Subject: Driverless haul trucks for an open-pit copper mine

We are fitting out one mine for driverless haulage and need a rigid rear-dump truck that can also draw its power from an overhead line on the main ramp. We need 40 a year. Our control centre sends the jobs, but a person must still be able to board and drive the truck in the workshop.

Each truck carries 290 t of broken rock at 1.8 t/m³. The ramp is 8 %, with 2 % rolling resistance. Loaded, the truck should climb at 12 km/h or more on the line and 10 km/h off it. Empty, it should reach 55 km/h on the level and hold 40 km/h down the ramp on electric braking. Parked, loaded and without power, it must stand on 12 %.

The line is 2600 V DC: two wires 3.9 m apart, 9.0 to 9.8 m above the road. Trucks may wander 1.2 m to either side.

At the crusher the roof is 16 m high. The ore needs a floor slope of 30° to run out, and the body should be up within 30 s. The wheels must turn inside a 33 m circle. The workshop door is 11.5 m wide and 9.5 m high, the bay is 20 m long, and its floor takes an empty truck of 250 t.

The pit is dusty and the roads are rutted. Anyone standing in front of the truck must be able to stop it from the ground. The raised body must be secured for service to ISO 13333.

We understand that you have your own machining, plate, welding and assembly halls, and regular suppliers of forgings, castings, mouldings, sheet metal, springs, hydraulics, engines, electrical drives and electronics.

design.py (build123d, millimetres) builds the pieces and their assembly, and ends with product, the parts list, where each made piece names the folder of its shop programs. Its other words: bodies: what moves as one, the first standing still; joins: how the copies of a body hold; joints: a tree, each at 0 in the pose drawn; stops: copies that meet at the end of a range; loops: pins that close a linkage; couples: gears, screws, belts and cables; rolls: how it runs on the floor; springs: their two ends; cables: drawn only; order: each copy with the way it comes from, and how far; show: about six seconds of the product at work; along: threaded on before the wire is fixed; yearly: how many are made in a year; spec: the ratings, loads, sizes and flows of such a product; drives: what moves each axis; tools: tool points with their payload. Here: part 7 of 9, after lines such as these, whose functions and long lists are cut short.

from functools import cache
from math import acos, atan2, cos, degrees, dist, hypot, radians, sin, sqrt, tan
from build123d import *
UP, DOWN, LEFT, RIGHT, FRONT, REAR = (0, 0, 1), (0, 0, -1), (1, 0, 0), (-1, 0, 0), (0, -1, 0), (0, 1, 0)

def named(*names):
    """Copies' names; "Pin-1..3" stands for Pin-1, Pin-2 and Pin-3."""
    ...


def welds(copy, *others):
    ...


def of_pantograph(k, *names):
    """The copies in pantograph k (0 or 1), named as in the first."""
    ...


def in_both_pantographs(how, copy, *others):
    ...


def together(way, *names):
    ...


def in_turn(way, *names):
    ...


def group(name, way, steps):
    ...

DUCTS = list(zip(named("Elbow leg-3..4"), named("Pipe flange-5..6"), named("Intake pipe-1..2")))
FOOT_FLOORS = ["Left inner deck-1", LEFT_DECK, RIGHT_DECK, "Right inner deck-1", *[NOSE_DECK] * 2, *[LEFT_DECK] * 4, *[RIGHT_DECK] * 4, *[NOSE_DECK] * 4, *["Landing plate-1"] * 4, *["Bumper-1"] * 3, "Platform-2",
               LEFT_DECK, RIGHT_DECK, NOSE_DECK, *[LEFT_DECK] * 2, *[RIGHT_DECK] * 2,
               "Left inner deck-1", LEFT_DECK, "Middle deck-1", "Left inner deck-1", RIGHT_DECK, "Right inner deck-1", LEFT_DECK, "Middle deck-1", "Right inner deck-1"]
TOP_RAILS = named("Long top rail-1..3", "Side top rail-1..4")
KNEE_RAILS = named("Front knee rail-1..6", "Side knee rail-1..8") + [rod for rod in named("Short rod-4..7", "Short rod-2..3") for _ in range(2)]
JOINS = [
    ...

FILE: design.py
    *welds("Battery box walls-1", "Battery box base-1"),
    *welds("Battery box post-1", "Battery box base-1", "Battery box walls-1"),
    *welds("Battery box post-2", "Battery box base-1", "Battery box walls-1"),
    *welds("Battery box roof-1", "Battery box walls-1", "Battery box post-1..2"),
    *welds("Girder end-1", "Deck girder-1"),
    *welds("Girder end-2", "Deck girder-2"),
    *welds("Girder end-3", "Deck girder-1"),
    *welds("Girder end-4", "Deck girder-2"),
    *welds("Girder end-5", "Deck girder-3"),
    *welds("Girder end-6", "Deck girder-4"),
    *welds("Girder end-7", "Deck girder-3"),
    *welds("Girder end-8", "Deck girder-4"),
    *welds("Deck joist-1", "Deck girder-1..2", "Girder end-1..2"),
    *welds("Deck joist-2", "Deck girder-3..4", "Girder end-5..6"),
    *welds("Deck joist-3", "Deck girder-1..2"),
    *welds("Deck joist-4", "Deck girder-1..2"),
    *welds("Deck joist-5", "Deck girder-1..2"),
    *welds("Deck joist-6", "Deck girder-3..4"),
    *welds("Deck joist-7", "Deck girder-3..4"),
    *welds("Deck joist-8", "Deck girder-3..4"),
    *welds("Deck tie-1", "Deck girder-1", "Deck girder-3", "Girder end-1", "Girder end-5"),
    *welds("Deck tie-2", "Deck girder-1", "Deck girder-3"),
    *welds("Deck tie-3", "Deck girder-1", "Deck girder-3"),
    *welds("Deck tie-4", "Deck girder-1", "Deck girder-3"),
    *welds("Front seat-3", "Deck joist-3"),
    *welds("Front seat-4", "Deck joist-6"),
    *welds("Rear seat-3", "Deck girder-1"),
    *welds("Rear seat-4", "Deck girder-3"),
    *welds("Stay pad-1", "Deck tie-1"),
    *welds("Stay pad-2", "Deck tie-1"),
    *welds("Left outer deck-1", "Deck girder-2", "Girder end-2", "Deck joist-1", "Deck joist-3..5"),
    *welds("Left inner deck-1", "Deck girder-1", "Girder end-1", "Deck joist-1", "Deck joist-3..5", "Deck tie-1..4", "Stay pad-1", "Left outer deck-1"),
    *welds("Middle deck-1", "Deck tie-1..4", "Left inner deck-1"),
    *welds("Right inner deck-1", "Deck girder-3", "Girder end-5", "Deck joist-2", "Deck joist-6..8", "Deck tie-1..4", "Stay pad-2", "Middle deck-1"),
    *welds("Right outer deck-1", "Deck girder-4", "Girder end-6", "Deck joist-2", "Deck joist-6..8", "Right inner deck-1"),
    *welds("Radiator deck-1", "Left inner deck-1", "Middle deck-1", "Right inner deck-1"),
    *welds("Grille band-1", "Radiator deck-1"),
    *welds("Sensor bracket-1", "Deck girder-2"),
    *welds("Sensor bracket-2", "Deck girder-4"),
    *[[f"Rail foot-{n}", floor, "weld"] for n, floor in enumerate(FOOT_FLOORS, 1)],
    *[join for n, knee in enumerate(KNEE_RAILS, 1) for join in welds(f"Rail leg-{n}", f"Rail foot-{n}", f"Rail bend-{n}", knee)],
    *[join for n, top in enumerate(TOP_RAILS, 1) for join in welds(top, f"Rail bend-{2 * n - 1}..{2 * n}", f"Rail post-{n}")],
    *[[f"Rail post-{n}", foot, "weld"] for n, foot in enumerate(named("Rail foot-27..33"), 1)],
    *[[f"Rail bend-{n}", f"Rail bend-{n + 1}", "weld"] for n in range(15, 27, 2)],
    *[join for n in range(6) for join in welds(f"Rail leg-{29 + n}", f"Rail foot-{34 + n}", f"Rail bend-{33 + n}", f"Front knee rail-{7 + n}")],
    *[join for n in range(3) for join in welds(f"Long top rail-{6 + n}", f"Rail bend-{33 + 2 * n}..{34 + 2 * n}", f"Rail post-{8 + n}")],
    *[[f"Rail post-{n}", foot, "weld"] for n, foot in enumerate(named("Rail foot-40..42"), 8)],
    *welds("Rail leg-27", "Rail bend-27..28"),
    *welds("Rail leg-28", "Rail bend-29..30"),
    *welds("Radiator side-1", "Rail bend-27..28"),
    *welds("Radiator side-2", "Rail bend-29..30"),
    *welds("Long top rail-4", "Rail bend-31", "Stanchion-1..2", "Long top rail-5"),
    *welds("Long top rail-5", "Rail bend-32", "Stanchion-3"),
    *welds("Front kick plate-1", "Left outer deck-1", "Left inner deck-1"),
    *welds("Front kick plate-2", "Right inner deck-1", "Right outer deck-1"),
    *welds("Side kick plate-1", "Left outer deck-1", "Front kick plate-1"),
    *welds("Side kick plate-2", "Right outer deck-1", "Front kick plate-2"),
    *welds("Mirror post-1", "Left outer deck-1"),
    *welds("Mirror post-2", "Right outer deck-1"),
    *welds("Sensor bracket-3", "Mirror post-1"),
    *welds("Sensor bracket-4", "Mirror post-2"),
    *welds("Right mirror frame-1", "Mirror post-2"),
    *welds("Right mirror bar-1", "Right mirror frame-1"),
    *welds("Mirror stay-1", "Deck girder-2", "Left outer deck-1", "Side kick plate-1"),
    *welds("Left mirror frame-1", "Mirror stay-1"),
    *welds("Left mirror bar-1", "Left mirror frame-1"),
    *welds("Cab post-1", "Cab floor-1"),
    *welds("Cab post-2", "Cab floor-1"),
    *welds("Cab post-3", "Cab floor-1"),
    *welds("Cab post-4", "Cab floor-1"),
    *welds("Cab end wall-1", "Cab floor-1", "Cab post-2", "Cab post-4"),
    *welds("Cab side wall-1", "Cab floor-1", "Cab post-1..2", "Cab end wall-1"),
    *welds("Cab side wall-2", "Cab floor-1", "Cab post-3..4", "Cab end wall-1"),
    *welds("Cab cowl-1", "Cab floor-1", "Cab side wall-1..2"),
    *welds("Screen frame-1", "Cab side wall-1..2"),
    *welds("Cab door post-1", "Cab floor-1", "Cab side wall-1"),
    *welds("Cab door post-2", "Cab floor-1", "Cab side wall-1"),
    *welds("Cab door post-3", "Cab floor-1", "Cab side wall-2"),
    *welds("Cab door post-4", "Cab floor-1", "Cab side wall-2"),
    *welds("Cab roof tube-1", "Cab post-1", "Cab post-3", "Cab side wall-1..2"),
    *welds("Cab roof tube-2", "Cab post-2", "Cab post-4", "Cab end wall-1", "Cab side wall-1..2"),
    *welds("Beam cap-1", "Cab roof tube-1"),
    *welds("Beam cap-2", "Cab roof tube-2"),
    *welds("Beam cap-3", "Cab roof tube-1"),
    *welds("Beam cap-4", "Cab roof tube-2"),
    *welds("Cab roof tube-3", "Cab side wall-1", "Cab door post-1..2", "Cab roof tube-1..2"),
    *welds("Cab roof tube-4", "Cab side wall-2", "Cab door post-3..4", "Cab roof tube-1..2"),
    *welds("Cab roof-1", "Cab roof tube-1..2", "Cab roof tube-3..4"),
    *welds("Cabinet lower back-1", "Cabinet base-1"),
    *welds("Cabinet upper back-1", "Cabinet lower back-1"),
    *welds("Cabinet side-1", "Cabinet base-1", "Cabinet lower back-1", "Cabinet upper back-1"),
    *welds("Cabinet side-2", "Cabinet base-1", "Cabinet lower back-1", "Cabinet upper back-1"),
    *welds("Cabinet post-1", "Cabinet base-1"),
    *welds("Cabinet post-2", "Cabinet base-1"),
    *welds("Cabinet post-3", "Cabinet base-1"),
    *welds("Cabinet post-4", "Cabinet base-1"),
    *welds("Cabinet post-5", "Cabinet base-1"),
    *welds("Cabinet post-6", "Cabinet base-1"),
    *welds("Cabinet roof-1", "Cabinet upper back-1", "Cabinet side-1..2", "Cabinet post-1..6"),
    *welds("Fan pad-1", "Cabinet lower back-1"),
    *welds("Switch box walls-1", "Switch box base-1"),
    *welds("Switch box post-1", "Switch box base-1", "Switch box walls-1"),
    *welds("Switch box post-2", "Switch box base-1", "Switch box walls-1"),
    *welds("Switch box roof-1", "Switch box walls-1", "Switch box post-1..2"),
    *welds("Control box walls-1", "Control box base-1"),
    *welds("Board carrier-1", "Control box walls-1"),
    *welds("Control box post-1", "Control box base-1", "Control box walls-1"),
    *welds("Control box post-2", "Control box base-1", "Control box walls-1"),
    *welds("Control box roof-1", "Control box walls-1", "Control box post-1..2"),
    *welds("Stringer-1", "Stair foot-1"),
    *welds("Stringer-2", "Stair foot-1"),
    *welds("Tread-1", "Stringer-1..2"),
    *welds("Tread-2", "Stringer-1..2"),
    *welds("Tread-3", "Stringer-1..2"),
    *welds("Tread-4", "Stringer-1..2"),
    *welds("Tread-5", "Stringer-1..2"),
    *welds("Tread-6", "Stringer-1..2"),
    *welds("Tread-7", "Stringer-1..2"),
    *welds("Tread-8", "Stringer-1..2"),
    *welds("Tread-9", "Stringer-1..2"),
    *welds("Tread-10", "Stringer-1..2"),
    *welds("Tread-11", "Stringer-1..2"),
    *welds("Landing header-1", "Stringer-1..2"),
    *welds("Landing beam-1", "Landing header-1"),
    *welds("Landing beam-2", "Landing header-1"),
    *welds("Beam cap-5", "Landing beam-1"),
    *welds("Beam cap-6", "Landing beam-2"),
    *welds("Landing post-1", "Landing beam-1"),
    *welds("Landing foot-1", "Landing post-1"),
    *welds("Landing plate-1", "Landing header-1", "Landing beam-1..2"),
    *welds("Stanchion-1", "Stringer-1"),
    *welds("Stanchion-2", "Stringer-1"),
    *welds("Stanchion-3", "Stringer-1"),
    *welds("Tread-12", "Ladder stringer-1..2"),
    *welds("Tread-13", "Ladder stringer-1..2"),
    *welds("Tread-14", "Ladder stringer-1..2"),
    *welds("Tread-15", "Ladder stringer-1..2"),
    *welds("Tread-16", "Ladder stringer-1..2"),
    *welds("Floor panel-2", "Floor panel-1"),
    *welds("Floor panel-3", "Floor panel-2"),
    *welds("Floor panel-4", "Floor panel-3"),
    *welds("Floor panel-5", "Floor panel-4"),
    *welds("Floor panel-6", "Floor panel-1"),
    *welds("Floor panel-7", "Floor panel-2", "Floor panel-6"),
    *welds("Floor panel-8", "Floor panel-3", "Floor panel-7"),
    *welds("Floor panel-9", "Floor panel-4", "Floor panel-8"),
    *welds("Floor panel-10", "Floor panel-5", "Floor panel-9"),
    *welds("Floor panel-11", "Floor panel-6"),
    *welds("Floor panel-12", "Floor panel-7", "Floor panel-11"),
    *welds("Floor panel-13", "Floor panel-8", "Floor panel-12"),
    *welds("Floor panel-14", "Floor panel-9", "Floor panel-13"),
    *welds("Floor panel-15", "Floor panel-10", "Floor panel-14"),
    *welds("Wall panel-1", "Floor panel-1"),
    *welds("Wall panel-2", "Floor panel-1..2", "Wall panel-1"),
    *welds("Wall panel-3", "Floor panel-2..4", "Wall panel-2"),
    *welds("Wall panel-4", "Floor panel-4..5", "Wall panel-3"),
    *welds("Wall panel-5", "Floor panel-5", "Wall panel-4"),
    *welds("Front sill-1", "Floor panel-3..4", "Floor panel-8..9", "Wall panel-3..4"),
    *welds("Front sill-2", "Floor panel-2..3", "Floor panel-7..8", "Wall panel-2..3"),
    *welds("Rear sill-1", "Floor panel-8..9", "Floor panel-13..14", "Front sill-1"),
    *welds("Rear sill-2", "Floor panel-7..8", "Floor panel-12..13", "Front sill-2"),
    *welds("Inner joist-1", "Floor panel-3", "Front sill-1..2"),
    *welds("Inner joist-2", "Floor panel-3", "Front sill-1..2"),
    *welds("Inner joist-3", "Floor panel-3", "Front sill-1..2"),
    *welds("Inner joist-4", "Floor panel-8", "Front sill-1..2"),
    *welds("Inner joist-5", "Floor panel-8", "Front sill-1..2", "Rear sill-1..2"),
    *welds("Inner joist-6", "Floor panel-8", "Rear sill-1..2"),
    *welds("Inner joist-7", "Floor panel-13", "Rear sill-1..2"),
    *welds("Inner joist-8", "Floor panel-13", "Rear sill-1..2"),
    *welds("Outer joist-1", "Floor panel-4..5", "Front sill-1"),
    *welds("Outer joist-2", "Floor panel-4..5", "Front sill-1"),
    *welds("Outer joist-3", "Floor panel-4..5", "Front sill-1"),
    *welds("Outer joist-4", "Floor panel-9..10", "Front sill-1"),
    *welds("Outer joist-5", "Floor panel-9..10", "Front sill-1", "Rear sill-1"),
    *welds("Outer joist-6", "Floor panel-9..10", "Rear sill-1"),
    *welds("Outer joist-7", "Floor panel-14..15", "Rear sill-1"),
    *welds("Outer joist-8", "Floor panel-14..15", "Rear sill-1"),
    *welds("Outer joist-9", "Floor panel-1..2", "Front sill-2"),
    *welds("Outer joist-10", "Floor panel-1..2", "Front sill-2"),
    *welds("Outer joist-11", "Floor panel-1..2", "Front sill-2"),
    *welds("Outer joist-12", "Floor panel-6..7", "Front sill-2"),
    *welds("Outer joist-13", "Floor panel-6..7", "Front sill-2", "Rear sill-2"),
    *welds("Outer joist-14", "Floor panel-6..7", "Rear sill-2"),
    *welds("Outer joist-15", "Floor panel-11..12", "Rear sill-2"),
    *welds("Outer joist-16", "Floor panel-11..12", "Rear sill-2"),
    *welds("Tail joist-1", "Floor panel-13..15", "Rear sill-1"),
    *welds("Tail joist-2", "Floor panel-11..13", "Rear sill-2", "Tail joist-1"),
    *welds("Tail joist cap-1", "Floor panel-15", "Tail joist-1"),
    *welds("Tail joist cap-2", "Floor panel-11", "Tail joist-2"),
    *welds("Hinge lug-1", "Rear sill-1"),
    *welds("Hinge lug-2", "Rear sill-1"),
    *welds("Hinge lug-3", "Rear sill-2"),
    *welds("Hinge lug-4", "Rear sill-2"),
    *welds("Hoist head lug-1", "Floor panel-4", "Outer joist-2..3"),
    *welds("Hoist head lug-2", "Floor panel-4", "Outer joist-2..3"),
    *welds("Hoist head lug-3", "Floor panel-2", "Outer joist-10..11"),
    *welds("Hoist head lug-4", "Floor panel-2", "Outer joist-10..11"),
    *welds("Tow eye-3", "Rear sill-1"),
    *welds("Tow eye-4", "Rear sill-2"),
    *welds("First side panel-1", "Floor panel-5", "Wall panel-5", "Outer joist-1..2"),
    *welds("First side panel-2", "Floor panel-1", "Wall panel-1", "Outer joist-9..10"),
    *welds("Second side panel-1", "Floor panel-5", "Floor panel-10", "Outer joist-3..4", "First side panel-1"),
    *welds("Second side panel-2", "Floor panel-1", "Floor panel-6", "Outer joist-11..12", "First side panel-2"),
    *welds("Third side panel-1", "Floor panel-10", "Outer joist-5..6", "Second side panel-1"),
    *welds("Third side panel-2", "Floor panel-6", "Outer joist-13..14", "Second side panel-2"),
    *welds("Fourth side panel-1", "Floor panel-10", "Floor panel-15", "Outer joist-6..7", "Third side panel-1"),
    *welds("Fourth side panel-2", "Floor panel-6", "Floor panel-11", "Outer joist-14..15", "Third side panel-2"),
    *welds("Fifth side panel-1", "Floor panel-15", "Outer joist-8", "Tail joist cap-1", "Fourth side panel-1"),
    *welds("Fifth side panel-2", "Floor panel-11", "Outer joist-16", "Tail joist cap-2", "Fourth side panel-2"),
    *welds("Front post web-1", "First side panel-1"),
    *welds("Front post web-2", "First side panel-2"),
    *welds("Rear post web-1", "Fifth side panel-1"),
    *welds("Rear post web-2", "Fifth side panel-2"),
    *welds("Top rail-1", "First side panel-1", "Second side panel-1", "Third side panel-1", "Fourth side panel-1", "Fifth side panel-1", "Front post web-1", "Rear post web-1"),
    *welds("Top rail-2", "First side panel-2", "Second side panel-2", "Third side panel-2", "Fourth side panel-2", "Fifth side panel-2", "Front post web-2", "Rear post web-2"),
    *welds("Side bolster-1", "First side panel-1", "Second side panel-1", "Third side panel-1", "Fourth side panel-1", "Fifth side panel-1", "Front post web-1", "Rear post web-1"),
    *welds("Side bolster-2", "First side panel-2", "Second side panel-2", "Third side panel-2", "Fourth side panel-2", "Fifth side panel-2", "Front post web-2", "Rear post web-2"),
    *welds("Shoulder cap-1", "First side panel-1"),
    *welds("Shoulder cap-2", "First side panel-2"),
    *welds("Tail cap-1", "Fifth side panel-1"),
    *welds("Tail cap-2", "Fifth side panel-2"),
    *welds("Rear post cap-1", "Fifth side panel-1", "Rear post web-1"),
    *welds("Rear post cap-2", "Fifth side panel-2", "Rear post web-2"),
    *welds("Front post plate-1", "Wall panel-5", "Front post web-1", "Side bolster-1"),
    *welds("Front post plate-2", "Wall panel-1", "Front post web-2", "Side bolster-2"),
    *welds("Rear post plate-1", "Rear post web-1", "Top rail-1", "Side bolster-1", "Tail cap-1", "Rear post cap-1"),
    *welds("Rear post plate-2", "Rear post web-2", "Top rail-2", "Side bolster-2", "Tail cap-2", "Rear post cap-2"),
    *welds("Wall rib-1", "Wall panel-1"),
    *welds("Wall rib-2", "Wall panel-1"),
    *welds("Wall rib-3", "Wall panel-2"),
    *welds("Wall rib-4", "Wall panel-2..3"),
    *welds("Wall rib-5", "Wall panel-3"),
    *welds("Wall rib-6", "Wall panel-3..4"),
    *welds("Wall rib-7", "Wall panel-4"),
    *welds("Wall rib-8", "Wall panel-5"),
    *welds("Wall rib-9", "Wall panel-5"),
    *welds("Knee cheek-1", "Wall panel-1", "Wall rib-1"),
    *welds("Knee cheek-2", "Wall panel-1", "Wall rib-1"),
    *welds("Knee cheek-3", "Wall panel-1", "Wall rib-2"),
    *welds("Knee cheek-4", "Wall panel-1", "Wall rib-2"),
    *welds("Knee cheek-5", "Wall panel-2", "Wall rib-3"),
    *welds("Knee cheek-6", "Wall panel-2", "Wall rib-3"),
    *welds("Knee cheek-7", "Wall panel-2", "Wall rib-4"),
    *welds("Knee cheek-8", "Wall panel-3", "Wall rib-4"),
    *welds("Knee cheek-9", "Wall panel-3", "Wall rib-5"),
    *welds("Knee cheek-10", "Wall panel-3", "Wall rib-5"),
    *welds("Knee cheek-11", "Wall panel-3", "Wall rib-6"),
    *welds("Knee cheek-12", "Wall panel-4", "Wall rib-6"),
    *welds("Knee cheek-13", "Wall panel-4", "Wall rib-7"),
    *welds("Knee cheek-14", "Wall panel-4", "Wall rib-7"),
    *welds("Knee cheek-15", "Wall panel-5", "Wall rib-8"),
    *welds("Knee cheek-16", "Wall panel-5", "Wall rib-8"),
    *welds("Knee cheek-17", "Wall panel-5", "Wall rib-9"),
    *welds("Knee cheek-18", "Wall panel-5", "Wall rib-9"),
    *welds("Knee cap-1", "Wall rib-1", "Knee cheek-1..2"),
    *welds("Knee cap-2", "Wall rib-2", "Knee cheek-3..4"),
    *welds("Knee cap-3", "Wall rib-3", "Knee cheek-5..6"),
    *welds("Knee cap-4", "Wall rib-4", "Knee cheek-7..8"),
    *welds("Knee cap-5", "Wall rib-5", "Knee cheek-9..10"),
    *welds("Knee cap-6", "Wall rib-6", "Knee cheek-11..12"),
    *welds("Knee cap-7", "Wall rib-7", "Knee cheek-13..14"),
    *welds("Knee cap-8", "Wall rib-8", "Knee cheek-15..16"),
    *welds("Knee cap-9", "Wall rib-9", "Knee cheek-17..18"),
    *welds("Canopy rib-1", "Knee cheek-1..2", "Knee cap-1"),
    *welds("Canopy rib-2", "Knee cheek-3..4", "Knee cap-2"),
    *welds("Canopy rib-3", "Knee cheek-5..6", "Knee cap-3"),
    *welds("Canopy rib-4", "Knee cheek-7..8", "Knee cap-4"),
    *welds("Canopy rib-5", "Knee cheek-9..10", "Knee cap-5"),
    *welds("Canopy rib-6", "Knee cheek-11..12", "Knee cap-6"),
    *welds("Canopy rib-7", "Knee cheek-13..14", "Knee cap-7"),
    *welds("Canopy rib-8", "Knee cheek-15..16", "Knee cap-8"),
    *welds("Canopy rib-9", "Knee cheek-17..18", "Knee cap-9"),
    *welds("Canopy panel-1", "Wall panel-1", "Knee cheek-1..4", "Canopy rib-1..2"),
    *welds("Canopy panel-2", "Wall panel-2", "Knee cheek-5..7", "Canopy rib-3..4", "Canopy panel-1"),
    *welds("Canopy panel-3", "Wall panel-3", "Knee cheek-8..11", "Canopy rib-4..6", "Canopy panel-2"),
    *welds("Canopy panel-4", "Wall panel-4", "Knee cheek-12..14", "Canopy rib-6..7", "Canopy panel-3"),
    *welds("Canopy panel-5", "Wall panel-5", "Knee cheek-15..18", "Canopy rib-8..9", "Canopy panel-4"),
    *welds("Canopy panel-6", "Canopy rib-1..2", "Canopy panel-1"),
    *welds("Canopy panel-7", "Canopy rib-3..4", "Canopy panel-2", "Canopy panel-6"),
    *welds("Canopy panel-8", "Canopy rib-4..6", "Canopy panel-3", "Canopy panel-7"),
    *welds("Canopy panel-9", "Canopy rib-6..7", "Canopy panel-4", "Canopy panel-8"),
    *welds("Canopy panel-10", "Canopy rib-8..9", "Canopy panel-5", "Canopy panel-9"),
    *welds("Shoulder plate-1", "Wall panel-5", "Front post web-1", "Top rail-1", "Shoulder cap-1", "Front post plate-1", "Canopy panel-5"),
    *welds("Shoulder plate-2", "Wall panel-1", "Front post web-2", "Top rail-2", "Shoulder cap-2", "Front post plate-2", "Canopy panel-1"),
    *welds("Canopy side-1", "Canopy panel-5", "Canopy panel-10", "Shoulder plate-1"),
    *welds("Canopy side-2", "Canopy panel-1", "Canopy panel-6", "Shoulder plate-2"),
    *welds("Fascia-1", "Canopy rib-1..2", "Canopy panel-6..7", "Canopy side-2"),
    *welds("Fascia-2", "Canopy rib-3..5", "Canopy panel-7..8", "Fascia-1"),
    *welds("Fascia-3", "Canopy rib-5..7", "Canopy panel-8..9", "Fascia-2"),
    *welds("Fascia-4", "Canopy rib-8..9", "Canopy panel-9..10", "Canopy side-1", "Fascia-3"),
    *[[f"Fascia lip-{n}", f"Fascia-{n}", "weld"] for n in range(1, 5)],
    *welds("Rear flap hanger-1", "Outer joist-3"),
    *welds("Rear flap hanger-2", "Outer joist-11"),
    *welds("Tower foot plate-1", "Tower foot-1"),
    *welds("Tower foot plate-2", "Tower foot-2"),
    *welds("Tower foot cap-1", "Tower foot-1", "Tower foot plate-1"),
    *welds("Tower foot cap-2", "Tower foot-2", "Tower foot plate-2"),
    *welds("Tower foot cap-3", "Tower foot-1"),
    *welds("Tower foot cap-4", "Tower foot-2"),
    *welds("Tower post-1", "Tower foot cap-1"),
    *welds("Tower post-2", "Tower foot cap-2"),
    *welds("Tower bar-1", "Tower post-1..2"),
    *welds("Tower bar-2", "Tower post-1..2"),
    *welds("Tower bar-3", "Tower post-1..2"),
    *welds("Lower brace-1", "Tower post-1..2"),
    *welds("Lower brace-2", "Tower post-1..2"),
    *welds("Upper brace-1", "Tower post-1..2"),
    *welds("Upper brace-2", "Tower post-1..2", "Upper brace-1"),
    *welds("Tower gusset-1", "Tower post-1", "Tower bar-1", "Lower brace-2"),
    *welds("Tower gusset-2", "Tower post-1", "Tower bar-2", "Upper brace-2"),
    *welds("Tower gusset-3", "Tower post-1", "Tower bar-3"),
    *welds("Tower gusset-4", "Tower post-2", "Tower bar-1"),
    *welds("Tower gusset-5", "Tower post-2", "Tower bar-2"),
    *welds("Tower gusset-6", "Tower post-2", "Tower bar-3", "Upper brace-2"),
    *welds("Top tie-1", "Tower post-1"),
    *welds("Top tie-3", "Tower post-2"),
    *welds("Top beam-1", "Top tie-1..4"),
    *welds("Top beam-2", "Top tie-1..4"),
    *welds("Beam cap-7", "Top beam-1"),
    *welds("Beam cap-8", "Top beam-2"),
    *welds("Beam cap-9", "Top beam-1"),
    *welds("Beam cap-10", "Top beam-2"),
    *welds("Tower prop-1", "Tower post-1", "Top tie-2"),
    *welds("Tower prop-2", "Tower post-2", "Top tie-4"),
    *welds("Stay-1", "Top tie-1"),
    *welds("Stay-2", "Top tie-3"),
    *welds("Foot plate-1", "Stay-1"),
    *welds("Foot plate-2", "Stay-2"),
    *welds("Tower bar-4", "Stay-1..2"),
    *welds("Stay brace-1", "Stay-1..2"),
    *welds("Stay brace-2", "Stay-1..2", "Stay brace-1"),
    *welds("Sensor shelf-1", "Tower bar-3"),
    *welds("Insulator pad-1", "Top beam-1"),
    *welds("Insulator pad-2", "Top beam-2"),
    *welds("Insulator pad-3", "Top beam-1"),
    *welds("Insulator pad-4", "Top beam-2"),
    *welds("Insulator pad-5", "Top beam-1"),
    *welds("Insulator pad-6", "Top beam-2"),
    *welds("Insulator pad-7", "Top beam-1"),
    *welds("Insulator pad-8", "Top beam-2"),
    *in_both_pantographs("weld", "Base bar-5", "Base bar-1..4", "Base tube-3"),
    *in_both_pantographs("weld", "Base bar-6", "Base bar-1..4", "Base tube-4"),
    *in_both_pantographs("weld", "Base bar-1", "Base cheek-1..2"),
    *in_both_pantographs("weld", "Base bar-2", "Lift lug-1"),
    *in_both_pantographs("weld", "Base bar-3", "Base tube-1"),
    *in_both_pantographs("weld", "Base bar-4", "Base tube-2"),
    *in_both_pantographs("weld", "Coupling rod-1", "Rod eye-1..2"),
    *in_both_pantographs("weld", "Guide rod-1", "Rod eye-3..4"),
    *in_both_pantographs("weld", "Lower arm tube-1", "Lower cross tube-1..2", "Root block-1", "Lower knee block-1"),
    *in_both_pantographs("weld", "Lower arm tube-2", "Lower cross tube-1..2", "Root block-2", "Lower knee block-2"),
    *in_both_pantographs("weld", "Upper arm tube-1", "Upper diagonal-1..3", "Upper knee block-1", "Tip block-1"),
    *in_both_pantographs("weld", "Upper arm tube-2", "Upper diagonal-1..3", "Upper knee block-2", "Tip block-2"),
    *in_both_pantographs("weld", "Knee shaft-1", "Upper knee block-1..2"),
    *in_both_pantographs("weld", "Head cheek-1", "Head tube-1"),
    *in_both_pantographs("weld", "Head cheek-2", "Head tube-1"),
    *in_both_pantographs("weld", "Spring beam-1", "Head tube-1", "Spring box-1", "Spring box-3"),
    *in_both_pantographs("weld", "Spring beam-2", "Head tube-1", "Spring box-2", "Spring box-4"),
    *in_both_pantographs("weld", "Strip carrier-1", "Strip seat-1..2"),
    *in_both_pantographs("weld", "Strip carrier-2", "Strip seat-3..4"),
    *[[f"Plunger bush-{n}", f"Spring box-{n}", "press"] for n in range(1, 9)],
    *[[f"Carbon strip-{n}", f"Strip carrier-{n}", "glue"] for n in range(1, 5)],
    *[join for n, eye in enumerate(named("Rod eye-1..4", "Root block-1..2", "Lower knee block-1..2", "Head cheek-1..2"), 1) for join in in_both_pantographs("press", f"Pivot bush-{n}", eye)],
    *welds("Bracket arm-5", "Bumper-1", "Platform-1"),
    *welds("Ladder cheek-1", "Bumper-1", "Box end-1"),
    *welds("Actuator bracket-1", "Platform-1", "Bracket arm-5"),
    *welds("Ladder guard-1", "Bumper-1"),
    *welds("Short rod-1", "Ladder guard-1"),
    *welds("Ladder stringer-1", "Short rod-8..9"),
    *welds("Ladder stringer-2", "Short rod-10..11"),
    *welds("Ladder rail-1", "Short rod-8..9"),
    *welds("Ladder rail-2", "Short rod-10..11"),
    ["Pivot bush-21", "Ladder cheek-1", "press"],
    *[join for leg, flange, tube in DUCTS for join in welds(leg, flange, tube)],
    *[[f"Intake hose-{n}", other, "press"] for n, (_, _, tube) in enumerate(DUCTS, 1) for other in ("Engine-1", tube)],
    *[[f"Intake hose-{n}", f"Hose clamp-{m}", "clamp"] for n in (1, 2) for m in (2 * n - 1, 2 * n)],
    *welds("Elbow leg-1", "Pipe flange-3"),
    *welds("Elbow leg-2", "Pipe flange-4"),
    *welds("Deck joist-5", "Foot plate-3..4"),
    *welds("Deck joist-8", "Foot plate-5..6"),
    *welds("Cab side wall-1", "Hinge butt-1..2", "Door striker-1"),
    *welds("Cab side wall-2", "Hinge butt-3..4", "Door striker-2"),
    *welds("Cab door-1", "Hinge leaf-1..2", "Door latch-1"),
    *welds("Cab door-2", "Hinge leaf-3..4", "Door latch-2"),
    *[[f"Cab side wall-{n}", other, "glue"] for n in (1, 2) for other in named(f"Door seal-{n}", f"Side window-{2 * n - 1}..{2 * n}")],
    *[[f"Cab window-{n}", f"Cab door-{n}", "glue"] for n in (1, 2)],
    ["Windscreen-1", "Screen frame-1", "glue"],
    *[[pane, "Cab end wall-1", "glue"] for pane in named("Cab window-3..5")],
    ["Hinge bush-1", "Hinge boss-1", "press"],
    ["Hinge bush-2", "Hinge boss-2", "press"],
    ["Nose bearing ring-1", "Nose eye-1", "press"],
    ["Spring pin-1", "Wheel frame-1", "press"],
    ["Spring pin-1", "Brake housing-1", "press"],
    ["Spring pin-2", "Wheel frame-1", "press"],
    ["Spring pin-2", "Brake housing-1", "press"],
    ["Spring pin-3", "Wheel frame-1", "press"],
    ["Spring pin-3", "Brake housing-1", "press"],
    ["Spring pin-4", "Wheel frame-1", "press"],
    ["Spring pin-4", "Brake housing-1", "press"],
    ["Spring pin-5", "Wheel frame-2", "press"],
    ["Spring pin-5", "Brake housing-2", "press"],
    ["Spring pin-6", "Wheel frame-2", "press"],
    ["Spring pin-6", "Brake housing-2", "press"],
    ["Spring pin-7", "Wheel frame-2", "press"],
    ["Spring pin-7", "Brake housing-2", "press"],
    ["Spring pin-8", "Wheel frame-2", "press"],
    ["Spring pin-8", "Brake housing-2", "press"],
    ["Spring pin-9", "Rear brake discs-1", "press"],
    ["Spring pin-9", "Rear hub-1", "press"],
    ["Spring pin-10", "Rear brake discs-1", "press"],
    ["Spring pin-10", "Rear hub-1", "press"],
    ["Spring pin-11", "Rear brake discs-1", "press"],
    ["Spring pin-11", "Rear hub-1", "press"],
    ["Spring pin-12", "Rear brake discs-1", "press"],
    ["Spring pin-12", "Rear hub-1", "press"],
    ["Spring pin-13", "Rear brake discs-2", "press"],
    ["Spring pin-13", "Rear hub-2", "press"],
    ["Spring pin-14", "Rear brake discs-2", "press"],
    ["Spring pin-14", "Rear hub-2", "press"],
    ["Spring pin-15", "Rear brake discs-2", "press"],
    ["Spring pin-15", "Rear hub-2", "press"],
    ["Spring pin-16", "Rear brake discs-2", "press"],
    ["Spring pin-16", "Rear hub-2", "press"],
    ["Rear face seal-1", "Rear hub-1", "press"],
    ["Rear face seal-2", "Rear hub-2", "press"],
    ["Rear bearing cone-1", "Wheel frame-1", "press"],
    ["Rear bearing cone-2", "Wheel frame-2", "press"],
    ["Rear bearing cup-1", "Rear hub-1", "press"],
    ["Rear bearing cup-2", "Rear hub-2", "press"],
    ["Rear bearing cone-3", "Wheel frame-1", "press"],
    ["Rear bearing cone-4", "Wheel frame-2", "press"],
    ["Rear bearing cup-3", "Rear hub-1", "press"],
    ["Rear bearing cup-4", "Rear hub-2", "press"],
    ["Spring pin-17", "Wheel frame-1", "press"],
    ["Spring pin-17", "Ring gear support-1", "press"],
    ["Spring pin-18", "Wheel frame-1", "press"],
    ["Spring pin-18", "Ring gear support-1", "press"],
    ["Spring pin-19", "Wheel frame-1", "press"],
    ["Spring pin-19", "Ring gear support-1", "press"],
    ["Spring pin-20", "Wheel frame-1", "press"],
    ["Spring pin-20", "Ring gear support-1", "press"],
    ["Spring pin-21", "Wheel frame-1", "press"],
    ["Spring pin-21", "Ring gear support-1", "press"],
    ["Spring pin-22", "Wheel frame-1", "press"],
    ["Spring pin-22", "Ring gear support-1", "press"],
    ["Spring pin-23", "Wheel frame-1", "press"],
    ["Spring pin-23", "Ring gear support-1", "press"],
    ["Spring pin-24", "Wheel frame-1", "press"],
    ["Spring pin-24", "Ring gear support-1", "press"],
    ["Spring pin-25", "Wheel frame-1", "press"],
    ["Spring pin-25", "Ring gear support-1", "press"],
    ["Spring pin-26", "Wheel frame-1", "press"],
    ["Spring pin-26", "Ring gear support-1", "press"],
    ["Spring pin-27", "Wheel frame-2", "press"],
    ["Spring pin-27", "Ring gear support-2", "press"],
    ["Spring pin-28", "Wheel frame-2", "press"],
    ["Spring pin-28", "Ring gear support-2", "press"],
    ["Spring pin-29", "Wheel frame-2", "press"],
    ["Spring pin-29", "Ring gear support-2", "press"],
    ["Spring pin-30", "Wheel frame-2", "press"],
    ["Spring pin-30", "Ring gear support-2", "press"],
    ["Spring pin-31", "Wheel frame-2", "press"],
    ["Spring pin-31", "Ring gear support-2", "press"],
    ["Spring pin-32", "Wheel frame-2", "press"],
    ["Spring pin-32", "Ring gear support-2", "press"],
    ["Spring pin-33", "Wheel frame-2", "press"],
    ["Spring pin-33", "Ring gear support-2", "press"],
    ["Spring pin-34", "Wheel frame-2", "press"],
    ["Spring pin-34", "Ring gear support-2", "press"],
    ["Spring pin-35", "Wheel frame-2", "press"],
    ["Spring pin-35", "Ring gear support-2", "press"],
    ["Spring pin-36", "Wheel frame-2", "press"],
    ["Spring pin-36", "Ring gear support-2", "press"],
    ["Shaft seal-1", "Ring gear support-1", "press"],
    ["Shaft seal-2", "Ring gear support-2", "press"],
    ["Spring pin-37", "Ring gear support-1", "press"],
    ["Spring pin-37", "Ring gear-1", "press"],
    ["Spring pin-38", "Ring gear support-1", "press"],
    ["Spring pin-38", "Ring gear-1", "press"],
    ["Spring pin-39", "Ring gear support-1", "press"],
    ["Spring pin-39", "Ring gear-1", "press"],
    ["Spring pin-40", "Ring gear support-1", "press"],
    ["Spring pin-40", "Ring gear-1", "press"],
    ["Spring pin-41", "Ring gear support-1", "press"],
    ["Spring pin-41", "Ring gear-1", "press"],
    ["Spring pin-42", "Ring gear support-1", "press"],
    ["Spring pin-42", "Ring gear-1", "press"],
    ["Spring pin-43", "Ring gear support-2", "press"],
    ["Spring pin-43", "Ring gear-2", "press"],
    ["Spring pin-44", "Ring gear support-2", "press"],
    ["Spring pin-44", "Ring gear-2", "press"],
    ["Spring pin-45", "Ring gear support-2", "press"],
    ["Spring pin-45", "Ring gear-2", "press"],
    ["Spring pin-46", "Ring gear support-2", "press"],
    ["Spring pin-46", "Ring gear-2", "press"],
    ["Spring pin-47", "Ring gear support-2", "press"],
    ["Spring pin-47", "Ring gear-2", "press"],
    ["Spring pin-48", "Ring gear support-2", "press"],
    ["Spring pin-48", "Ring gear-2", "press"],
    ["Spring pin-49", "Torque tube end-1", "press"],
    ["Spring pin-49", "Drive cover-1", "press"],
    ["Spring pin-50", "Torque tube end-1", "press"],
    ["Spring pin-50", "Drive cover-1", "press"],
    ["Spring pin-51", "Torque tube end-1", "press"],
    ["Spring pin-51", "Drive cover-1", "press"],
    ["Spring pin-52", "Torque tube end-1", "press"],
    ["Spring pin-52", "Drive cover-1", "press"],
    ["Spring pin-53", "Torque tube end-1", "press"],
    ["Spring pin-53", "Drive cover-1", "press"],
    ["Spring pin-54", "Torque tube end-1", "press"],
    ["Spring pin-54", "Drive cover-1", "press"],
    ["Spring pin-55", "Torque tube end-2", "press"],
    ["Spring pin-55", "Drive cover-2", "press"],
    ["Spring pin-56", "Torque tube end-2", "press"],
    ["Spring pin-56", "Drive cover-2", "press"],
    ["Spring pin-57", "Torque tube end-2", "press"],
    ["Spring pin-57", "Drive cover-2", "press"],
    ["Spring pin-58", "Torque tube end-2", "press"],
    ["Spring pin-58", "Drive cover-2", "press"],
    ["Spring pin-59", "Torque tube end-2", "press"],
    ["Spring pin-59", "Drive cover-2", "press"],
    ["Spring pin-60", "Torque tube end-2", "press"],
    ["Spring pin-60", "Drive cover-2", "press"],
    ["Spring pin-61", "Strut pad-1", "press"],
    ["Spring pin-61", "Strut plate-1", "press"],
    ["Spring pin-62", "Strut pad-1", "press"],
    ["Spring pin-62", "Strut plate-1", "press"],
    ["Spring pin-63", "Strut pad-1", "press"],
    ["Spring pin-63", "Strut plate-1", "press"],
    ["Spring pin-64", "Strut pad-1", "press"],
    ["Spring pin-64", "Strut plate-1", "press"],
    ["Spring pin-65", "Strut pad-1", "press"],
    ["Spring pin-65", "Strut plate-1", "press"],
    ["Spring pin-66", "Strut pad-1", "press"],
    ["Spring pin-66", "Strut plate-1", "press"],
    ["Spring pin-67", "Strut pad-1", "press"],
    ["Spring pin-67", "Strut plate-1", "press"],
    ["Spring pin-68", "Strut pad-1", "press"],
    ["Spring pin-68", "Strut plate-1", "press"],
    ["Spring pin-69", "Strut pad-2", "press"],
    ["Spring pin-69", "Strut plate-2", "press"],
    ["Spring pin-70", "Strut pad-2", "press"],
    ["Spring pin-70", "Strut plate-2", "press"],
    ["Spring pin-71", "Strut pad-2", "press"],
    ["Spring pin-71", "Strut plate-2", "press"],
    ["Spring pin-72", "Strut pad-2", "press"],
    ["Spring pin-72", "Strut plate-2", "press"],
    ["Spring pin-73", "Strut pad-2", "press"],
    ["Spring pin-73", "Strut plate-2", "press"],
    ["Spring pin-74", "Strut pad-2", "press"],
    ["Spring pin-74", "Strut plate-2", "press"],
    ["Spring pin-75", "Strut pad-2", "press"],
    ["Spring pin-75", "Strut plate-2", "press"],
    ["Spring pin-76", "Strut pad-2", "press"],
    ["Spring pin-76", "Strut plate-2", "press"],
    ["Strut bush-1", "Strut gland-1", "press"],
    ["Strut bush-2", "Strut gland-2", "press"],
    ["Spring pin-77", "Strut rod-1", "press"],
    ["Spring pin-77", "Strut piston-1", "press"],
    ["Spring pin-78", "Strut rod-1", "press"],
    ["Spring pin-78", "Strut piston-1", "press"],
    ["Spring pin-79", "Strut rod-1", "press"],
    ["Spring pin-79", "Strut piston-1", "press"],
    ["Spring pin-80", "Strut rod-1", "press"],
    ["Spring pin-80", "Strut piston-1", "press"],
    ["Spring pin-81", "Strut rod-2", "press"],
    ["Spring pin-81", "Strut piston-2", "press"],
    ["Spring pin-82", "Strut rod-2", "press"],
    ["Spring pin-82", "Strut piston-2", "press"],
    ["Spring pin-83", "Strut rod-2", "press"],
    ["Spring pin-83", "Strut piston-2", "press"],
    ["Spring pin-84", "Strut rod-2", "press"],
    ["Spring pin-84", "Strut piston-2", "press"],
    ["Knuckle yoke-1", "Strut rod-1", "press"],
    ["Knuckle yoke-2", "Strut rod-1", "press"],
    ["Knuckle yoke-3", "Strut rod-2", "press"],
    ["Knuckle yoke-4", "Strut rod-2", "press"],
    ["Spring pin-85", "Spindle-1", "press"],
    ["Spring pin-85", "Brake housing-3", "press"],
    ["Spring pin-86", "Spindle-1", "press"],
    ["Spring pin-86", "Brake housing-3", "press"],
    ["Spring pin-87", "Spindle-1", "press"],
    ["Spring pin-87", "Brake housing-3", "press"],
    ["Spring pin-88", "Spindle-1", "press"],
    ["Spring pin-88", "Brake housing-3", "press"],
    ["Spring pin-89", "Spindle-2", "press"],
    ["Spring pin-89", "Brake housing-4", "press"],
    ["Spring pin-90", "Spindle-2", "press"],
    ["Spring pin-90", "Brake housing-4", "press"],
    ["Spring pin-91", "Spindle-2", "press"],
    ["Spring pin-91", "Brake housing-4", "press"],
    ["Spring pin-92", "Spindle-2", "press"],
    ["Spring pin-92", "Brake housing-4", "press"],
    ["Spring pin-93", "Front brake discs-1", "press"],
    ["Spring pin-93", "Front hub-1", "press"],
    ["Spring pin-94", "Front brake discs-1", "press"],
    ["Spring pin-94", "Front hub-1", "press"],
    ["Spring pin-95", "Front brake discs-1", "press"],
    ["Spring pin-95", "Front hub-1", "press"],
    ["Spring pin-96", "Front brake discs-1", "press"],
    ["Spring pin-96", "Front hub-1", "press"],
    ["Spring pin-97", "Front brake discs-2", "press"],
    ["Spring pin-97", "Front hub-2", "press"],
    ["Spring pin-98", "Front brake discs-2", "press"],
    ["Spring pin-98", "Front hub-2", "press"],
    ["Spring pin-99", "Front brake discs-2", "press"],
    ["Spring pin-99", "Front hub-2", "press"],
    ["Spring pin-100", "Front brake discs-2", "press"],
    ["Spring pin-100", "Front hub-2", "press"],
    ["Front face seal-1", "Front hub-1", "press"],
    ["Front face seal-2", "Front hub-2", "press"],
    ["Front bearing cone-1", "Spindle-1", "press"],
    ["Front bearing cone-2", "Spindle-2", "press"],
    ["Front bearing cup-1", "Front hub-1", "press"],
    ["Front bearing cup-2", "Front hub-2", "press"],
    ["Front bearing cone-3", "Spindle-1", "press"],
    ["Front bearing cone-4", "Spindle-2", "press"],
    ["Front bearing cup-3", "Front hub-1", "press"],
    ["Front bearing cup-4", "Front hub-2", "press"],
]


def cab_door(n, way):
    return [
        *in_turn((way, 50), f"Door seal-{n}", f"Cab door-{n}"),
        *[together((way, 100), f"Hinge butt-{m}", f"Hinge leaf-{m}") for m in (2 * n - 1, 2 * n)],
        together((way, 100), f"Door latch-{n}", f"Door striker-{n}"),
        *in_turn((way, 50), f"Cab window-{n}"),
    ]


def intake_duct(n):
    """The hose goes onto the turbocharger, and the duct slides into the hose."""
    (leg, flange, tube), i = DUCTS[n - 1], 1 if n == 1 else -1
    return [
        *in_turn([(250 * i, 0, 0), (0, 0, 1000)], f"Hose clamp-{2 * n - 1}", f"Intake hose-{n}", f"Hose clamp-{2 * n}"),
        *group(f"intake duct {n}", [(80 * i, 0, 0), (0, 30, 0), (0, 0, 1000)], in_turn((UP, 300), leg, flange, tube)),
    ]


def pantograph_steps(k, hand):
    """The rods and the lift cylinder lie on each pantograph's right side."""
    put = lambda way, *names: in_turn(way, *of_pantograph(k, *names))
    sub = lambda name, way, *steps: group(f"{hand} {name}", way, [step for some in steps for step in some])
    welded = lambda name, *steps: sub(f"{name} weldment", (UP, 50), *steps)
    inward = [(88, 0, 0), (0, 0, 1000)]
    return sub("pantograph", (UP, 50),
        welded("base", put((UP, 50), "Base bar-1..6"), put((DOWN, 200), "Base tube-1..4", "Lift lug-1"), put((UP, 100), "Base cheek-1..2")),
        put((UP, 300), "Lift regulator-1"),
        [together((DOWN, 100), f"Bolt M16x45-{51 + 2 * k}..{52 + 2 * k}")],
        sub("coupling rod", (UP, 200), welded("coupling rod", put((UP, 50), "Coupling rod-1"), put((LEFT, 50), "Rod eye-1..2")), put((LEFT, 50), "Pivot bush-1..2")),
        put(inward, "Shoulder screw-1"),
        sub("lower arm", (UP, 300),
            welded("lower arm", put((UP, 50), "Lower arm tube-1..2"), put((UP, 200), "Lower cross tube-1..2"), put((RIGHT, 50), "Root block-1", "Lower knee block-1"), put((LEFT, 50), "Root block-2", "Lower knee block-2")),
            put((RIGHT, 50), "Pivot bush-5", "Pivot bush-7"), put((LEFT, 50), "Pivot bush-6", "Pivot bush-8")),
        put((RIGHT, 100), "Shoulder screw-3"), put((LEFT, 100), "Shoulder screw-4"),
        sub("upper arm", (UP, 300),
            put((UP, 50), "Upper arm tube-1..2"), put((UP, 200), "Upper diagonal-1..3"),
            put((RIGHT, 50), "Upper knee block-1", "Tip block-1"), put((LEFT, 50), "Upper knee block-2", "Tip block-2"), put((UP, 200), "Knee shaft-1")),
        put((RIGHT, 100), "Shoulder screw-5"), put((LEFT, 100), "Shoulder screw-6"), put(inward, "Shoulder screw-2"),
        sub("collector head", (UP, 300),
            welded("head", put((UP, 50), "Head tube-1"), put((RIGHT, 300), "Head cheek-1", "Spring beam-1", "Spring box-1", "Spring box-3"),
                   put((LEFT, 300), "Head cheek-2", "Spring beam-2", "Spring box-2", "Spring box-4")),
            put((RIGHT, 300), "Pivot bush-9"), put((LEFT, 300), "Pivot bush-10"), put((UP, 150), "Plunger bush-1..4"), put((UP, 150), "Head spring-1..4"),
            *[sub(f"strip {n}", (UP, 50), welded(f"strip {n}", put((UP, 50), f"Strip carrier-{n}"), put((DOWN, 50), f"Strip seat-{2 * n - 1}..{2 * n}")), put((UP, 50), f"Carbon strip-{n}")) for n in (1, 2)],
            put((DOWN, 250), "Plunger-1..4")),
        put((RIGHT, 300), "Shoulder screw-7"), put((LEFT, 300), "Shoulder screw-8"),
        sub("guide rod", [(-25, 0, 0), (0, -2500, 0)], welded("guide rod", put((UP, 50), "Guide rod-1"), put((LEFT, 50), "Rod eye-3..4")), put((LEFT, 50), "Pivot bush-3..4")),
        put((RIGHT, 300), "Shoulder screw-9..10"),
        [together((DOWN, 200), *of_pantograph(k, "Lift barrel-1", "Lift rod-1"))],
        put([(-70, 0, 0), (0, 0, -1000)], "Shoulder screw-11..12"))

ORDER = [
    *group("frame", (UP, 50), [
        *in_turn((UP, 50), "Horn bottom flange-1..2"),
        *in_turn((UP, 100), "Straight flange-1..2"),
        *in_turn((UP, 500), "Belly flange-1..2", "Arch flange-1..2"),
        *in_turn((UP, 100), "Straight flange-3..4"),
        *in_turn((LEFT, 2000), "Axle beam-1"),
        *in_turn((UP, 500), "Axle beam end-1..2", "Horn web-1..4"),
        *in_turn((UP, 1000), "Waist web-1..4"),
        *in_turn((UP, 3000), "Belly web-1..4", "Arch web-1..4"),
        *in_turn((UP, 1000), "Tail web-1..4"),
        *in_turn((UP, 2000), "Horn top flange-1..2"),
        *in_turn((UP, 500), "Straight flange-5..6"),
        *in_turn((UP, 2000), "Riser flange-1..2"),
        *in_turn((UP, 500), "Tail top flange-1..2"),
        *in_turn((LEFT, 3000), "Hoist tube-1"),
        *in_turn((REAR, 300), "Nose lug-1..2"),
        *in_turn((LEFT, 2000), "Cross tube-1", "Cross tube-2"),
        *in_turn((UP, 500), "Hoist tube cap-1..2", "Cross tube cap-1..2"),
        *in_turn((REAR, 50), "Tail saddle-1..2"),
        *in_turn((UP, 200), "Tail plate-1"),
        *in_turn((LEFT, 500), "Hose sleeve-1"),
        *in_turn((RIGHT, 500), "Hose sleeve-2"),
        *in_turn((LEFT, 500), "Hinge boss-1"),
        *in_turn((RIGHT, 500), "Hinge boss-2"),
        *in_turn((LEFT, 500), "Hoist foot lug-1..2"),
        *in_turn((RIGHT, 500), "Hoist foot lug-3..4"),
        *in_turn((LEFT, 300), "Strut top lug-1..2"),
        *in_turn((RIGHT, 300), "Strut top lug-3..4"),
        *in_turn((LEFT, 500), "Link frame lug-1..2"),
        *in_turn((UP, 200), "Anchor plate-1"),
        *in_turn((LEFT, 2000), "Anchor plate-2"),
        *in_turn((UP, 2000), "Engine bearer-1..3", "Pump bracket-1", "Collar cheek-1..4", "Collar inner wall-1..2"),
        *in_turn((UP, 3000), "Collar soffit-1..2"),
        *in_turn((UP, 50), "Collar beam-1"),
        *in_turn((UP, 2000), "Strut pad-1..2"),
        *in_turn((UP, 50), "Rear seat-1..2"),
        *in_turn((REAR, 50), "Accumulator pad-1..2"),
        *in_turn((UP, 500), "Cross tube cap-3..4"),
        *in_turn((UP, 2000), "Valve pad-1"),
        *in_turn((UP, 1000), "Bracket arm-1..4"),
        *in_turn((UP, 300), "Tank pad-1..4"),
        *in_turn((UP, 2000), "Front cross member-1", "Outrigger-1..2", "Bumper-1"),
        *in_turn((UP, 500), "Box end-1..4"),
        *in_turn((LEFT, 2000), "Tow eye-1"),
        *in_turn((RIGHT, 2000), "Tow eye-2"),
        *in_turn((UP, 300), "Tower pad-1..2"),
        *in_turn((UP, 50), "Upright-1..2"),
        *in_turn((UP, 3000), "Shield-1..2"),
        *in_turn((UP, 50), "Front seat-1..2"),
        *in_turn((LEFT, 4000), "Platform-1"),
        *in_turn((RIGHT, 4000), "Platform-2"),
        *in_turn((UP, 3000), "Radiator side-1..2"),
        *in_turn((UP, 50), "Ladder stile-1..2"),
        *in_turn((UP, 3000), "Ladder rung-1..8", "Ladder bracket-1..8"),
        *in_turn((LEFT, 300), "Rail bend-27..28", "Rail leg-27"),
        *in_turn((RIGHT, 300), "Rail bend-29..30", "Rail leg-28"),
        *in_turn((LEFT, 500), "Bracket arm-5"),
        *in_turn((UP, 300), "Ladder cheek-1", "Actuator bracket-1", "Ladder guard-1"),
        *in_turn((FRONT, 50), "Short rod-1"),
        *in_turn((UP, 50), "Rail foot-23..26", "Rail leg-23..26", "Rail bend-23..26"),
        *in_turn((FRONT, 50), "Short rod-2"),
        *in_turn((RIGHT, 50), "Short rod-3"),
    ]),
    *in_turn((LEFT, 500), "Hinge bush-1"),
    *in_turn((RIGHT, 500), "Hinge bush-2"),
    *in_turn((REAR, 50), "Rear radar-1", "Turn lamp-1..2"),
    *in_turn((UP, 500), "Body pad-1..6"),
    together(((0, -0.1305, 0.9914), 100), "Bolt M16x45-1..12"),
    *group("rear axle", (DOWN, 500), [
        *group("axle box", (UP, 50), [
            *in_turn((UP, 50), "Rear box shell-1"),
            *in_turn((LEFT, 2000), "Air hood-1"),
            *in_turn((LEFT, 1000), "Hood side-1"),
            *in_turn((RIGHT, 1000), "Hood side-2"),
            *in_turn((LEFT, 300), "Box rib-1"),
            *in_turn((RIGHT, 300), "Box rib-2"),
            *in_turn((LEFT, 3000), "Front box shell-1"),
            *in_turn((UP, 2000), "Box ring-1..2"),
            *in_turn((LEFT, 1000), "Nose side-1"),
            *in_turn((RIGHT, 1000), "Nose side-2"),
            *in_turn((UP, 2000), "Nose shelf-1..2"),
            *in_turn((UP, 500), "Nose plate-1"),
            *in_turn((LEFT, 2000), "Nose plate-2"),
            *in_turn((LEFT, 1000), "Nose front-1"),
            *in_turn((UP, 2000), "Nose eye-1"),
            *in_turn((LEFT, 500), "Strut foot lug-1..2"),
            *in_turn((RIGHT, 500), "Strut foot lug-3..4"),
            *in_turn((UP, 1000), "Link post-1", "Link gusset-1"),
            *in_turn((UP, 500), "Link axle lug-1..2"),
        ]),
        *in_turn((REAR, 50), "Signal grommet-1..4"),
        *in_turn((FRONT, 50), "Long grommet-1..6", "Long grommet-7..10"),
        together((LEFT, 200), "Nose bearing ring-1", "Nose ball-1"),
        *group("left wheel drive", (LEFT, 1000), [
            *in_turn((UP, 50), "Wheel frame-1"),
            together((RIGHT, 300), "Motor frame-1", "Motor stator-1", "Motor rotor-1"),
            together((RIGHT, 1000), "Bolt M24x90-1..6"),
            *in_turn((RIGHT, 50), "Speed pickup-1"),
            *in_turn((UP, 1000), "Parking disc-1"),
            together((RIGHT, 100), "Bolt M30x70-1..8"),
            *in_turn((UP, 1000), "Parking caliper-1..2"),
            together((RIGHT, 200), "Bolt M16x60-1..4"),
            together((LEFT, 2000), "Spring pin-1..4"),
            together((LEFT, 2000), "Brake housing-1", "Rear brake discs-1"),
            together((LEFT, 2000), "Bolt M24x90-13..20"),
            together((LEFT, 50), "Spring pin-9..12"),
            *in_turn((LEFT, 2000), "Rear face seal-1"),
            together((LEFT, 1000), "Rear bearing cone-1", "Rear bearing cup-1"),
            *in_turn((LEFT, 300), "Rear hub-1"),
            together([(150, 0, 0), (0, 0, 1000)], "Bolt M24x130-1..4"),
            together([(150, 0, 0), (0, -1000, 0)], "Bolt M24x130-5..6"),
            together([(150, 0, 0), (0, 1000, 0)], "Bolt M24x130-7..8"),
            together((LEFT, 200), "Rear bearing cone-3", "Rear bearing cup-3"),
            together((LEFT, 50), "Spring pin-17..26"),
            *in_turn((LEFT, 50), "Ring gear support-1", "Shaft seal-1"),
            together((LEFT, 50), "Spring pin-37..42"),
            together((LEFT, 200), "Bolt M24x110-1..10"),
            together((LEFT, 2000), "Ring gear-1", "Sun shaft-1", "First carrier-1", "First planet-1..3", "Second carrier-1", "Second planet-1..3"),
            together((LEFT, 1000), "Bolt M24x90-29..40"),
            *group("left torque tube", (LEFT, 50), [
                *in_turn((UP, 50), "Torque tube flange-1"),
                *in_turn((UP, 2000), "Torque tube-1", "Torque tube end-1"),
            ]),
            together((LEFT, 200), "Bolt M24x110-21..23"),
            together((LEFT, 50), "Spring pin-49..54"),
            *in_turn((LEFT, 100), "Drive cover-1"),
            together((LEFT, 200), "Bolt M24x110-27..42"),
            *in_turn((LEFT, 50), "Oil plug-1"),
        ]),
        *group("right wheel drive", (RIGHT, 1000), [
            *in_turn((UP, 50), "Wheel frame-2"),
            together((LEFT, 300), "Motor frame-2", "Motor stator-2", "Motor rotor-2"),
            together((LEFT, 1000), "Bolt M24x90-7..12"),
            *in_turn((LEFT, 50), "Speed pickup-2"),
            *in_turn((UP, 1000), "Parking disc-2"),
            together((LEFT, 100), "Bolt M30x70-9..16"),
            *in_turn((UP, 1000), "Parking caliper-3"),
            *in_turn((FRONT, 1000), "Parking caliper-4"),
            together((LEFT, 200), "Bolt M16x60-5..8"),
            together((RIGHT, 2000), "Spring pin-5..8"),
            together((RIGHT, 2000), "Brake housing-2", "Rear brake discs-2"),
            together((RIGHT, 2000), "Bolt M24x90-21..28"),
            together((RIGHT, 50), "Spring pin-13..16"),
            *in_turn((RIGHT, 2000), "Rear face seal-2"),
            together((RIGHT, 1000), "Rear bearing cone-2", "Rear bearing cup-2"),
            *in_turn((RIGHT, 300), "Rear hub-2"),
            together([(-150, 0, 0), (0, 1000, 0)], "Bolt M24x130-9..10"),
            together([(-150, 0, 0), (0, -1000, 0)], "Bolt M24x130-11..12"),
            together([(-150, 0, 0), (0, 0, 1000)], "Bolt M24x130-13..16"),
            together((RIGHT, 200), "Rear bearing cone-4", "Rear bearing cup-4"),
            together((RIGHT, 50), "Spring pin-27..36"),
            *in_turn((RIGHT, 50), "Ring gear support-2", "Shaft seal-2"),
            together((RIGHT, 50), "Spring pin-43..48"),
            together((RIGHT, 200), "Bolt M24x110-11..20"),
            together((RIGHT, 2000), "Ring gear-2", "Sun shaft-2", "First carrier-2", "First planet-4..6", "Second carrier-2", "Second planet-4..6"),
            together((RIGHT, 1000), "Bolt M24x90-41..52"),
            *group("right torque tube", (RIGHT, 50), [
                *in_turn((UP, 50), "Torque tube flange-2"),
                *in_turn((UP, 2000), "Torque tube-2", "Torque tube end-2"),
            ]),
            together((RIGHT, 200), "Bolt M24x110-24..26"),
            together((RIGHT, 50), "Spring pin-55..60"),
            *in_turn((RIGHT, 100), "Drive cover-2"),
            together((RIGHT, 200), "Bolt M24x110-43..58"),
            *in_turn((RIGHT, 50), "Oil plug-2"),
        ]),
        together((LEFT, 3000), "Bolt M30x130-1..40"),
        together((RIGHT, 3000), "Bolt M30x130-41..80"),
        *in_turn((REAR, 200), "Hatch screen-1"),
        together(((0, 0.8829, -0.4695), 50), "Bolt M16x30-1..2"),
        together(((0, 0.8829, 0.4695), 50), "Bolt M16x30-3..4"),
    ]),
    *in_turn([(370, 0, 0), (0, 0, 4000)], "Nose pin-1"),
    *in_turn((UP, 500), "Hinge pin cap-1..2"),
    together([(-80, 0, 0), (0, 0, 1000)], "Bolt M24x60-1"),
    together([(80, 0, 0), (0, 0, 1000)], "Bolt M24x60-2"),
    *group("side link", [(0, 0, -360), (0, 3000, 0)], [
        *in_turn((UP, 50), "Link tube-1"),
        together((UP, 200), "Link end-1", "Link ball-1"),
        together((UP, 200), "Link end-2", "Link ball-2"),
    ]),
    together((REAR, 500), "Rear strut barrel-1", "Rear strut rod-1", "Rear strut ball-1", "Rear strut ball-3"),
    together((REAR, 500), "Rear strut barrel-2", "Rear strut rod-2", "Rear strut ball-2", "Rear strut ball-4"),
    *in_turn((LEFT, 300), "Clevis pin-1..2"),
    *in_turn((RIGHT, 300), "Clevis pin-3..4"),
    *in_turn((FRONT, 300), "Clevis pin-5"),
    *in_turn([(0, -260, 0), (5000, 0, 0)], "Clevis pin-6"),
    *in_turn((REAR, 300), "Pin cap-1..4"),
    *in_turn((LEFT, 300), "Pin cap-5..6"),
    together([(-80, 0, 0), (0, 1000, 0)], "Bolt M24x60-3..4"),
    together([(80, 0, 0), (0, 1000, 0)], "Bolt M24x60-5..6"),
    together((REAR, 100), "Bolt M24x60-7"),
    together([(0, 80, 0), (1000, 0, 0)], "Bolt M24x60-8"),
    together((LEFT, 50), "Spring pin-61..68"),
    together((RIGHT, 50), "Spring pin-69..76"),
    *group("left front corner", (LEFT, 50), [
        *group("left strut housing", (UP, 50), [
            *in_turn((UP, 50), "Strut plate-1"),
            *in_turn((UP, 2000), "Strut collar-1..2"),
            *in_turn((UP, 100), "Strut collar-5"),
            *in_turn((UP, 2000), "Strut housing-1", "Strut gland-1"),
        ]),
        *in_turn((UP, 300), "Strut bush-1"),
        *group("left strut rod", (UP, 3000), [
            *in_turn((UP, 50), "Strut rod-1"),
            together((UP, 50), "Spring pin-77..80"),
            *group("left piston", (UP, 1000), [
                *in_turn((UP, 50), "Strut piston-1"),
                *in_turn((LEFT, 500), "Rebound sleeve-1"),
                *in_turn((UP, 50), "Bump ring-1"),
            ]),
            *in_turn((LEFT, 300), "Piston bush-1"),
            *in_turn((RIGHT, 300), "Piston bush-2"),
            together((UP, 200), "Bolt M24x130-17..20"),
        ]),
        *in_turn((UP, 50), "Cap seal-1"),
        *in_turn((UP, 100), "Strut cap-1"),
        together((UP, 200), "Bolt M30x130-81..90"),
        *in_turn((UP, 50), "Strut sensor-1"),
        *group("left knuckle", (DOWN, 1000), [
            *in_turn((UP, 50), "Spindle-1"),
            *in_turn((UP, 2000), "Knuckle yoke-1..2"),
            *in_turn((RIGHT, 1000), "Steering arm-1", "Arm block-1"),
            *in_turn((RIGHT, 300), "Lower steering arm-1"),
        ]),
        together((DOWN, 200), "Bolt M24x110-59..62"),
        together((LEFT, 2000), "Spring pin-85..88"),
        together((LEFT, 2000), "Brake housing-3", "Front brake discs-1"),
        together((LEFT, 2000), "Bolt M24x90-53..60"),
        together((LEFT, 50), "Spring pin-93..96"),
        *in_turn((LEFT, 1000), "Front face seal-1"),
        together((LEFT, 1000), "Front bearing cone-1", "Front bearing cup-1"),
        *in_turn((LEFT, 1000), "Front hub-1"),
        together((LEFT, 300), "Bolt M24x130-25..32"),
        together((LEFT, 200), "Front bearing cone-3", "Front bearing cup-3"),
        *in_turn((LEFT, 50), "Bearing retainer-1"),
        together((LEFT, 100), "Bolt M24x90-69..74"),
        *in_turn((UP, 2000), "Hub cap-1"),
        together((LEFT, 100), "Bolt M16x45-13..18"),
        *in_turn((LEFT, 50), "Oil plug-3"),
    ]),
    *group("right front corner", (RIGHT, 50), [
        *group("right strut housing", (UP, 50), [
            *in_turn((UP, 50), "Strut plate-2"),
            *in_turn((UP, 2000), "Strut collar-3..4"),
            *in_turn((UP, 100), "Strut collar-6"),
            *in_turn((UP, 2000), "Strut housing-2", "Strut gland-2"),
        ]),
        *in_turn((UP, 300), "Strut bush-2"),
        *group("right strut rod", (UP, 3000), [
            *in_turn((UP, 50), "Strut rod-2"),
            together((UP, 50), "Spring pin-81..84"),
            *group("right piston", (UP, 1000), [
                *in_turn((UP, 50), "Strut piston-2"),
                *in_turn((RIGHT, 500), "Rebound sleeve-2"),
                *in_turn((UP, 50), "Bump ring-2"),
            ]),
            *in_turn((RIGHT, 300), "Piston bush-3"),
            *in_turn((LEFT, 300), "Piston bush-4"),
            together((UP, 200), "Bolt M24x130-21..24"),
        ]),
        *in_turn((UP, 50), "Cap seal-2"),
        *in_turn((UP, 100), "Strut cap-2"),
        together((UP, 200), "Bolt M30x130-91..100"),
        *in_turn((UP, 50), "Strut sensor-2"),
        *group("right knuckle", (DOWN, 1000), [
            *in_turn((UP, 50), "Spindle-2"),
            *in_turn((UP, 2000), "Knuckle yoke-3..4"),
            *in_turn((LEFT, 1000), "Steering arm-2", "Arm block-2"),
            *in_turn((LEFT, 300), "Lower steering arm-2"),
        ]),
        together((DOWN, 200), "Bolt M24x110-63..66"),
        together((RIGHT, 2000), "Spring pin-89..92"),
        together((RIGHT, 2000), "Brake housing-4", "Front brake discs-2"),
        together((RIGHT, 2000), "Bolt M24x90-61..68"),
        together((RIGHT, 50), "Spring pin-97..100"),
        *in_turn((RIGHT, 1000), "Front face seal-2"),
        together((RIGHT, 1000), "Front bearing cone-2", "Front bearing cup-2"),
        *in_turn((RIGHT, 1000), "Front hub-2"),
        together((RIGHT, 300), "Bolt M24x130-33..40"),
        together((RIGHT, 200), "Front bearing cone-4", "Front bearing cup-4"),
        *in_turn((RIGHT, 50), "Bearing retainer-2"),
        together((RIGHT, 100), "Bolt M24x90-75..80"),
        *in_turn((UP, 2000), "Hub cap-2"),
        together((RIGHT, 100), "Bolt M16x45-19..24"),
        *in_turn((RIGHT, 50), "Oil plug-4"),
    ]),
    together((LEFT, 200), "Bolt M30x100-1..16"),
    together((RIGHT, 200), "Bolt M30x100-17..32"),
    together([(0, 600, 0), (0, 0, -1000)], "Steering barrel-1", "Steering rod-1", "Steering ball-1", "Steering ball-3"),
    together([(0, 600, 0), (0, 0, -1000)], "Steering barrel-2", "Steering rod-2", "Steering ball-2", "Steering ball-4"),
    *group("tie rod", [(0, 300, 0), (0, 0, -1000)], [
        *in_turn((UP, 50), "Tie rod-1"),
        together((UP, 200), "Tie rod end-1", "Tie rod ball-1"),
        together((UP, 200), "Tie rod end-2", "Tie rod ball-2"),
    ]),
    *in_turn([(0, 0, 240), (0, 500, 0), (0, 0, 4000)], "Steering pin-1"),
    *in_turn((UP, 300), "Steering pin-2..3"),
    *in_turn([(0, 0, 240), (0, 500, 0), (0, 0, 4000)], "Steering pin-4"),
    *in_turn((UP, 300), "Steering pin-5..6"),
    *in_turn((DOWN, 50), "Pin cap-7"),
    *in_turn((LEFT, 500), "Pin cap-8..9"),
    *in_turn((DOWN, 50), "Pin cap-10"),
    *in_turn((RIGHT, 500), "Pin cap-11..12"),
    together((DOWN, 100), "Bolt M24x60-9..14"),
    *group("power module", (FRONT, 4000), [
        *group("subframe", (UP, 50), [
            *in_turn((UP, 50), "Subframe rail-1..2"),
            *in_turn((UP, 100), "Subframe tie-1..3"),
        ]),
        *in_turn((UP, 50), "Engine-1"),
        *in_turn((UP, 3000), "Alternator-1"),
        together([(0, 0, 130), (-1000, 0, 0)], "Bolt M24x110-67..69"),
        together((UP, 3000), "Bolt M24x110-70"),
        together([(0, 0, 130), (1000, 0, 0)], "Bolt M24x110-71..73"),
        together((UP, 3000), "Bolt M24x110-74"),
        together([(0, 0, 130), (-1000, 0, 0)], "Bolt M24x110-75..76"),
        together([(0, 0, 130), (1000, 0, 0)], "Bolt M24x110-77..78"),
        together([(0, 75, 0), (0, 0, 1000)], "Bolt M16x60-9..15"),
        together([(0, 75, 0), (-1000, 0, 0)], "Bolt M16x60-16"),
        together([(0, 75, 0), (1000, 0, 0)], "Bolt M16x60-17..19"),
        together([(0, 75, 0), (0, 0, 1000)], "Bolt M16x60-20"),
    ]),
    together([(0, 0, 150), (0, 0, 100), (-1000, 0, 0)], "Bolt M24x130-41"),
    together([(0, 0, 150), (0, 0, 100), (0, -1000, 0)], "Bolt M24x130-42"),
    together([(0, 0, 150), (0, 0, 100), (1000, 0, 0)], "Bolt M24x130-43"),
    together([(0, 0, 150), (0, 0, 100), (0, -1000, 0)], "Bolt M24x130-44..52"),
    *in_turn([(0, 200, 0), (0, 0, 3000)], "Accumulators-1"),
    together([(0, 60, 0), (0, 0, 1000)], "Bolt M16x45-25"),
    together((REAR, 300), "Bolt M16x45-26..30"),
    *group("left exhaust", [(0, 1100, 0), (0, 0, 3000)], [
        *in_turn((UP, 50), "Pipe flange-1"),
        *in_turn((UP, 300), "Exhaust pipe-1", "Elbow leg-1", "Pipe flange-3"),
    ]),
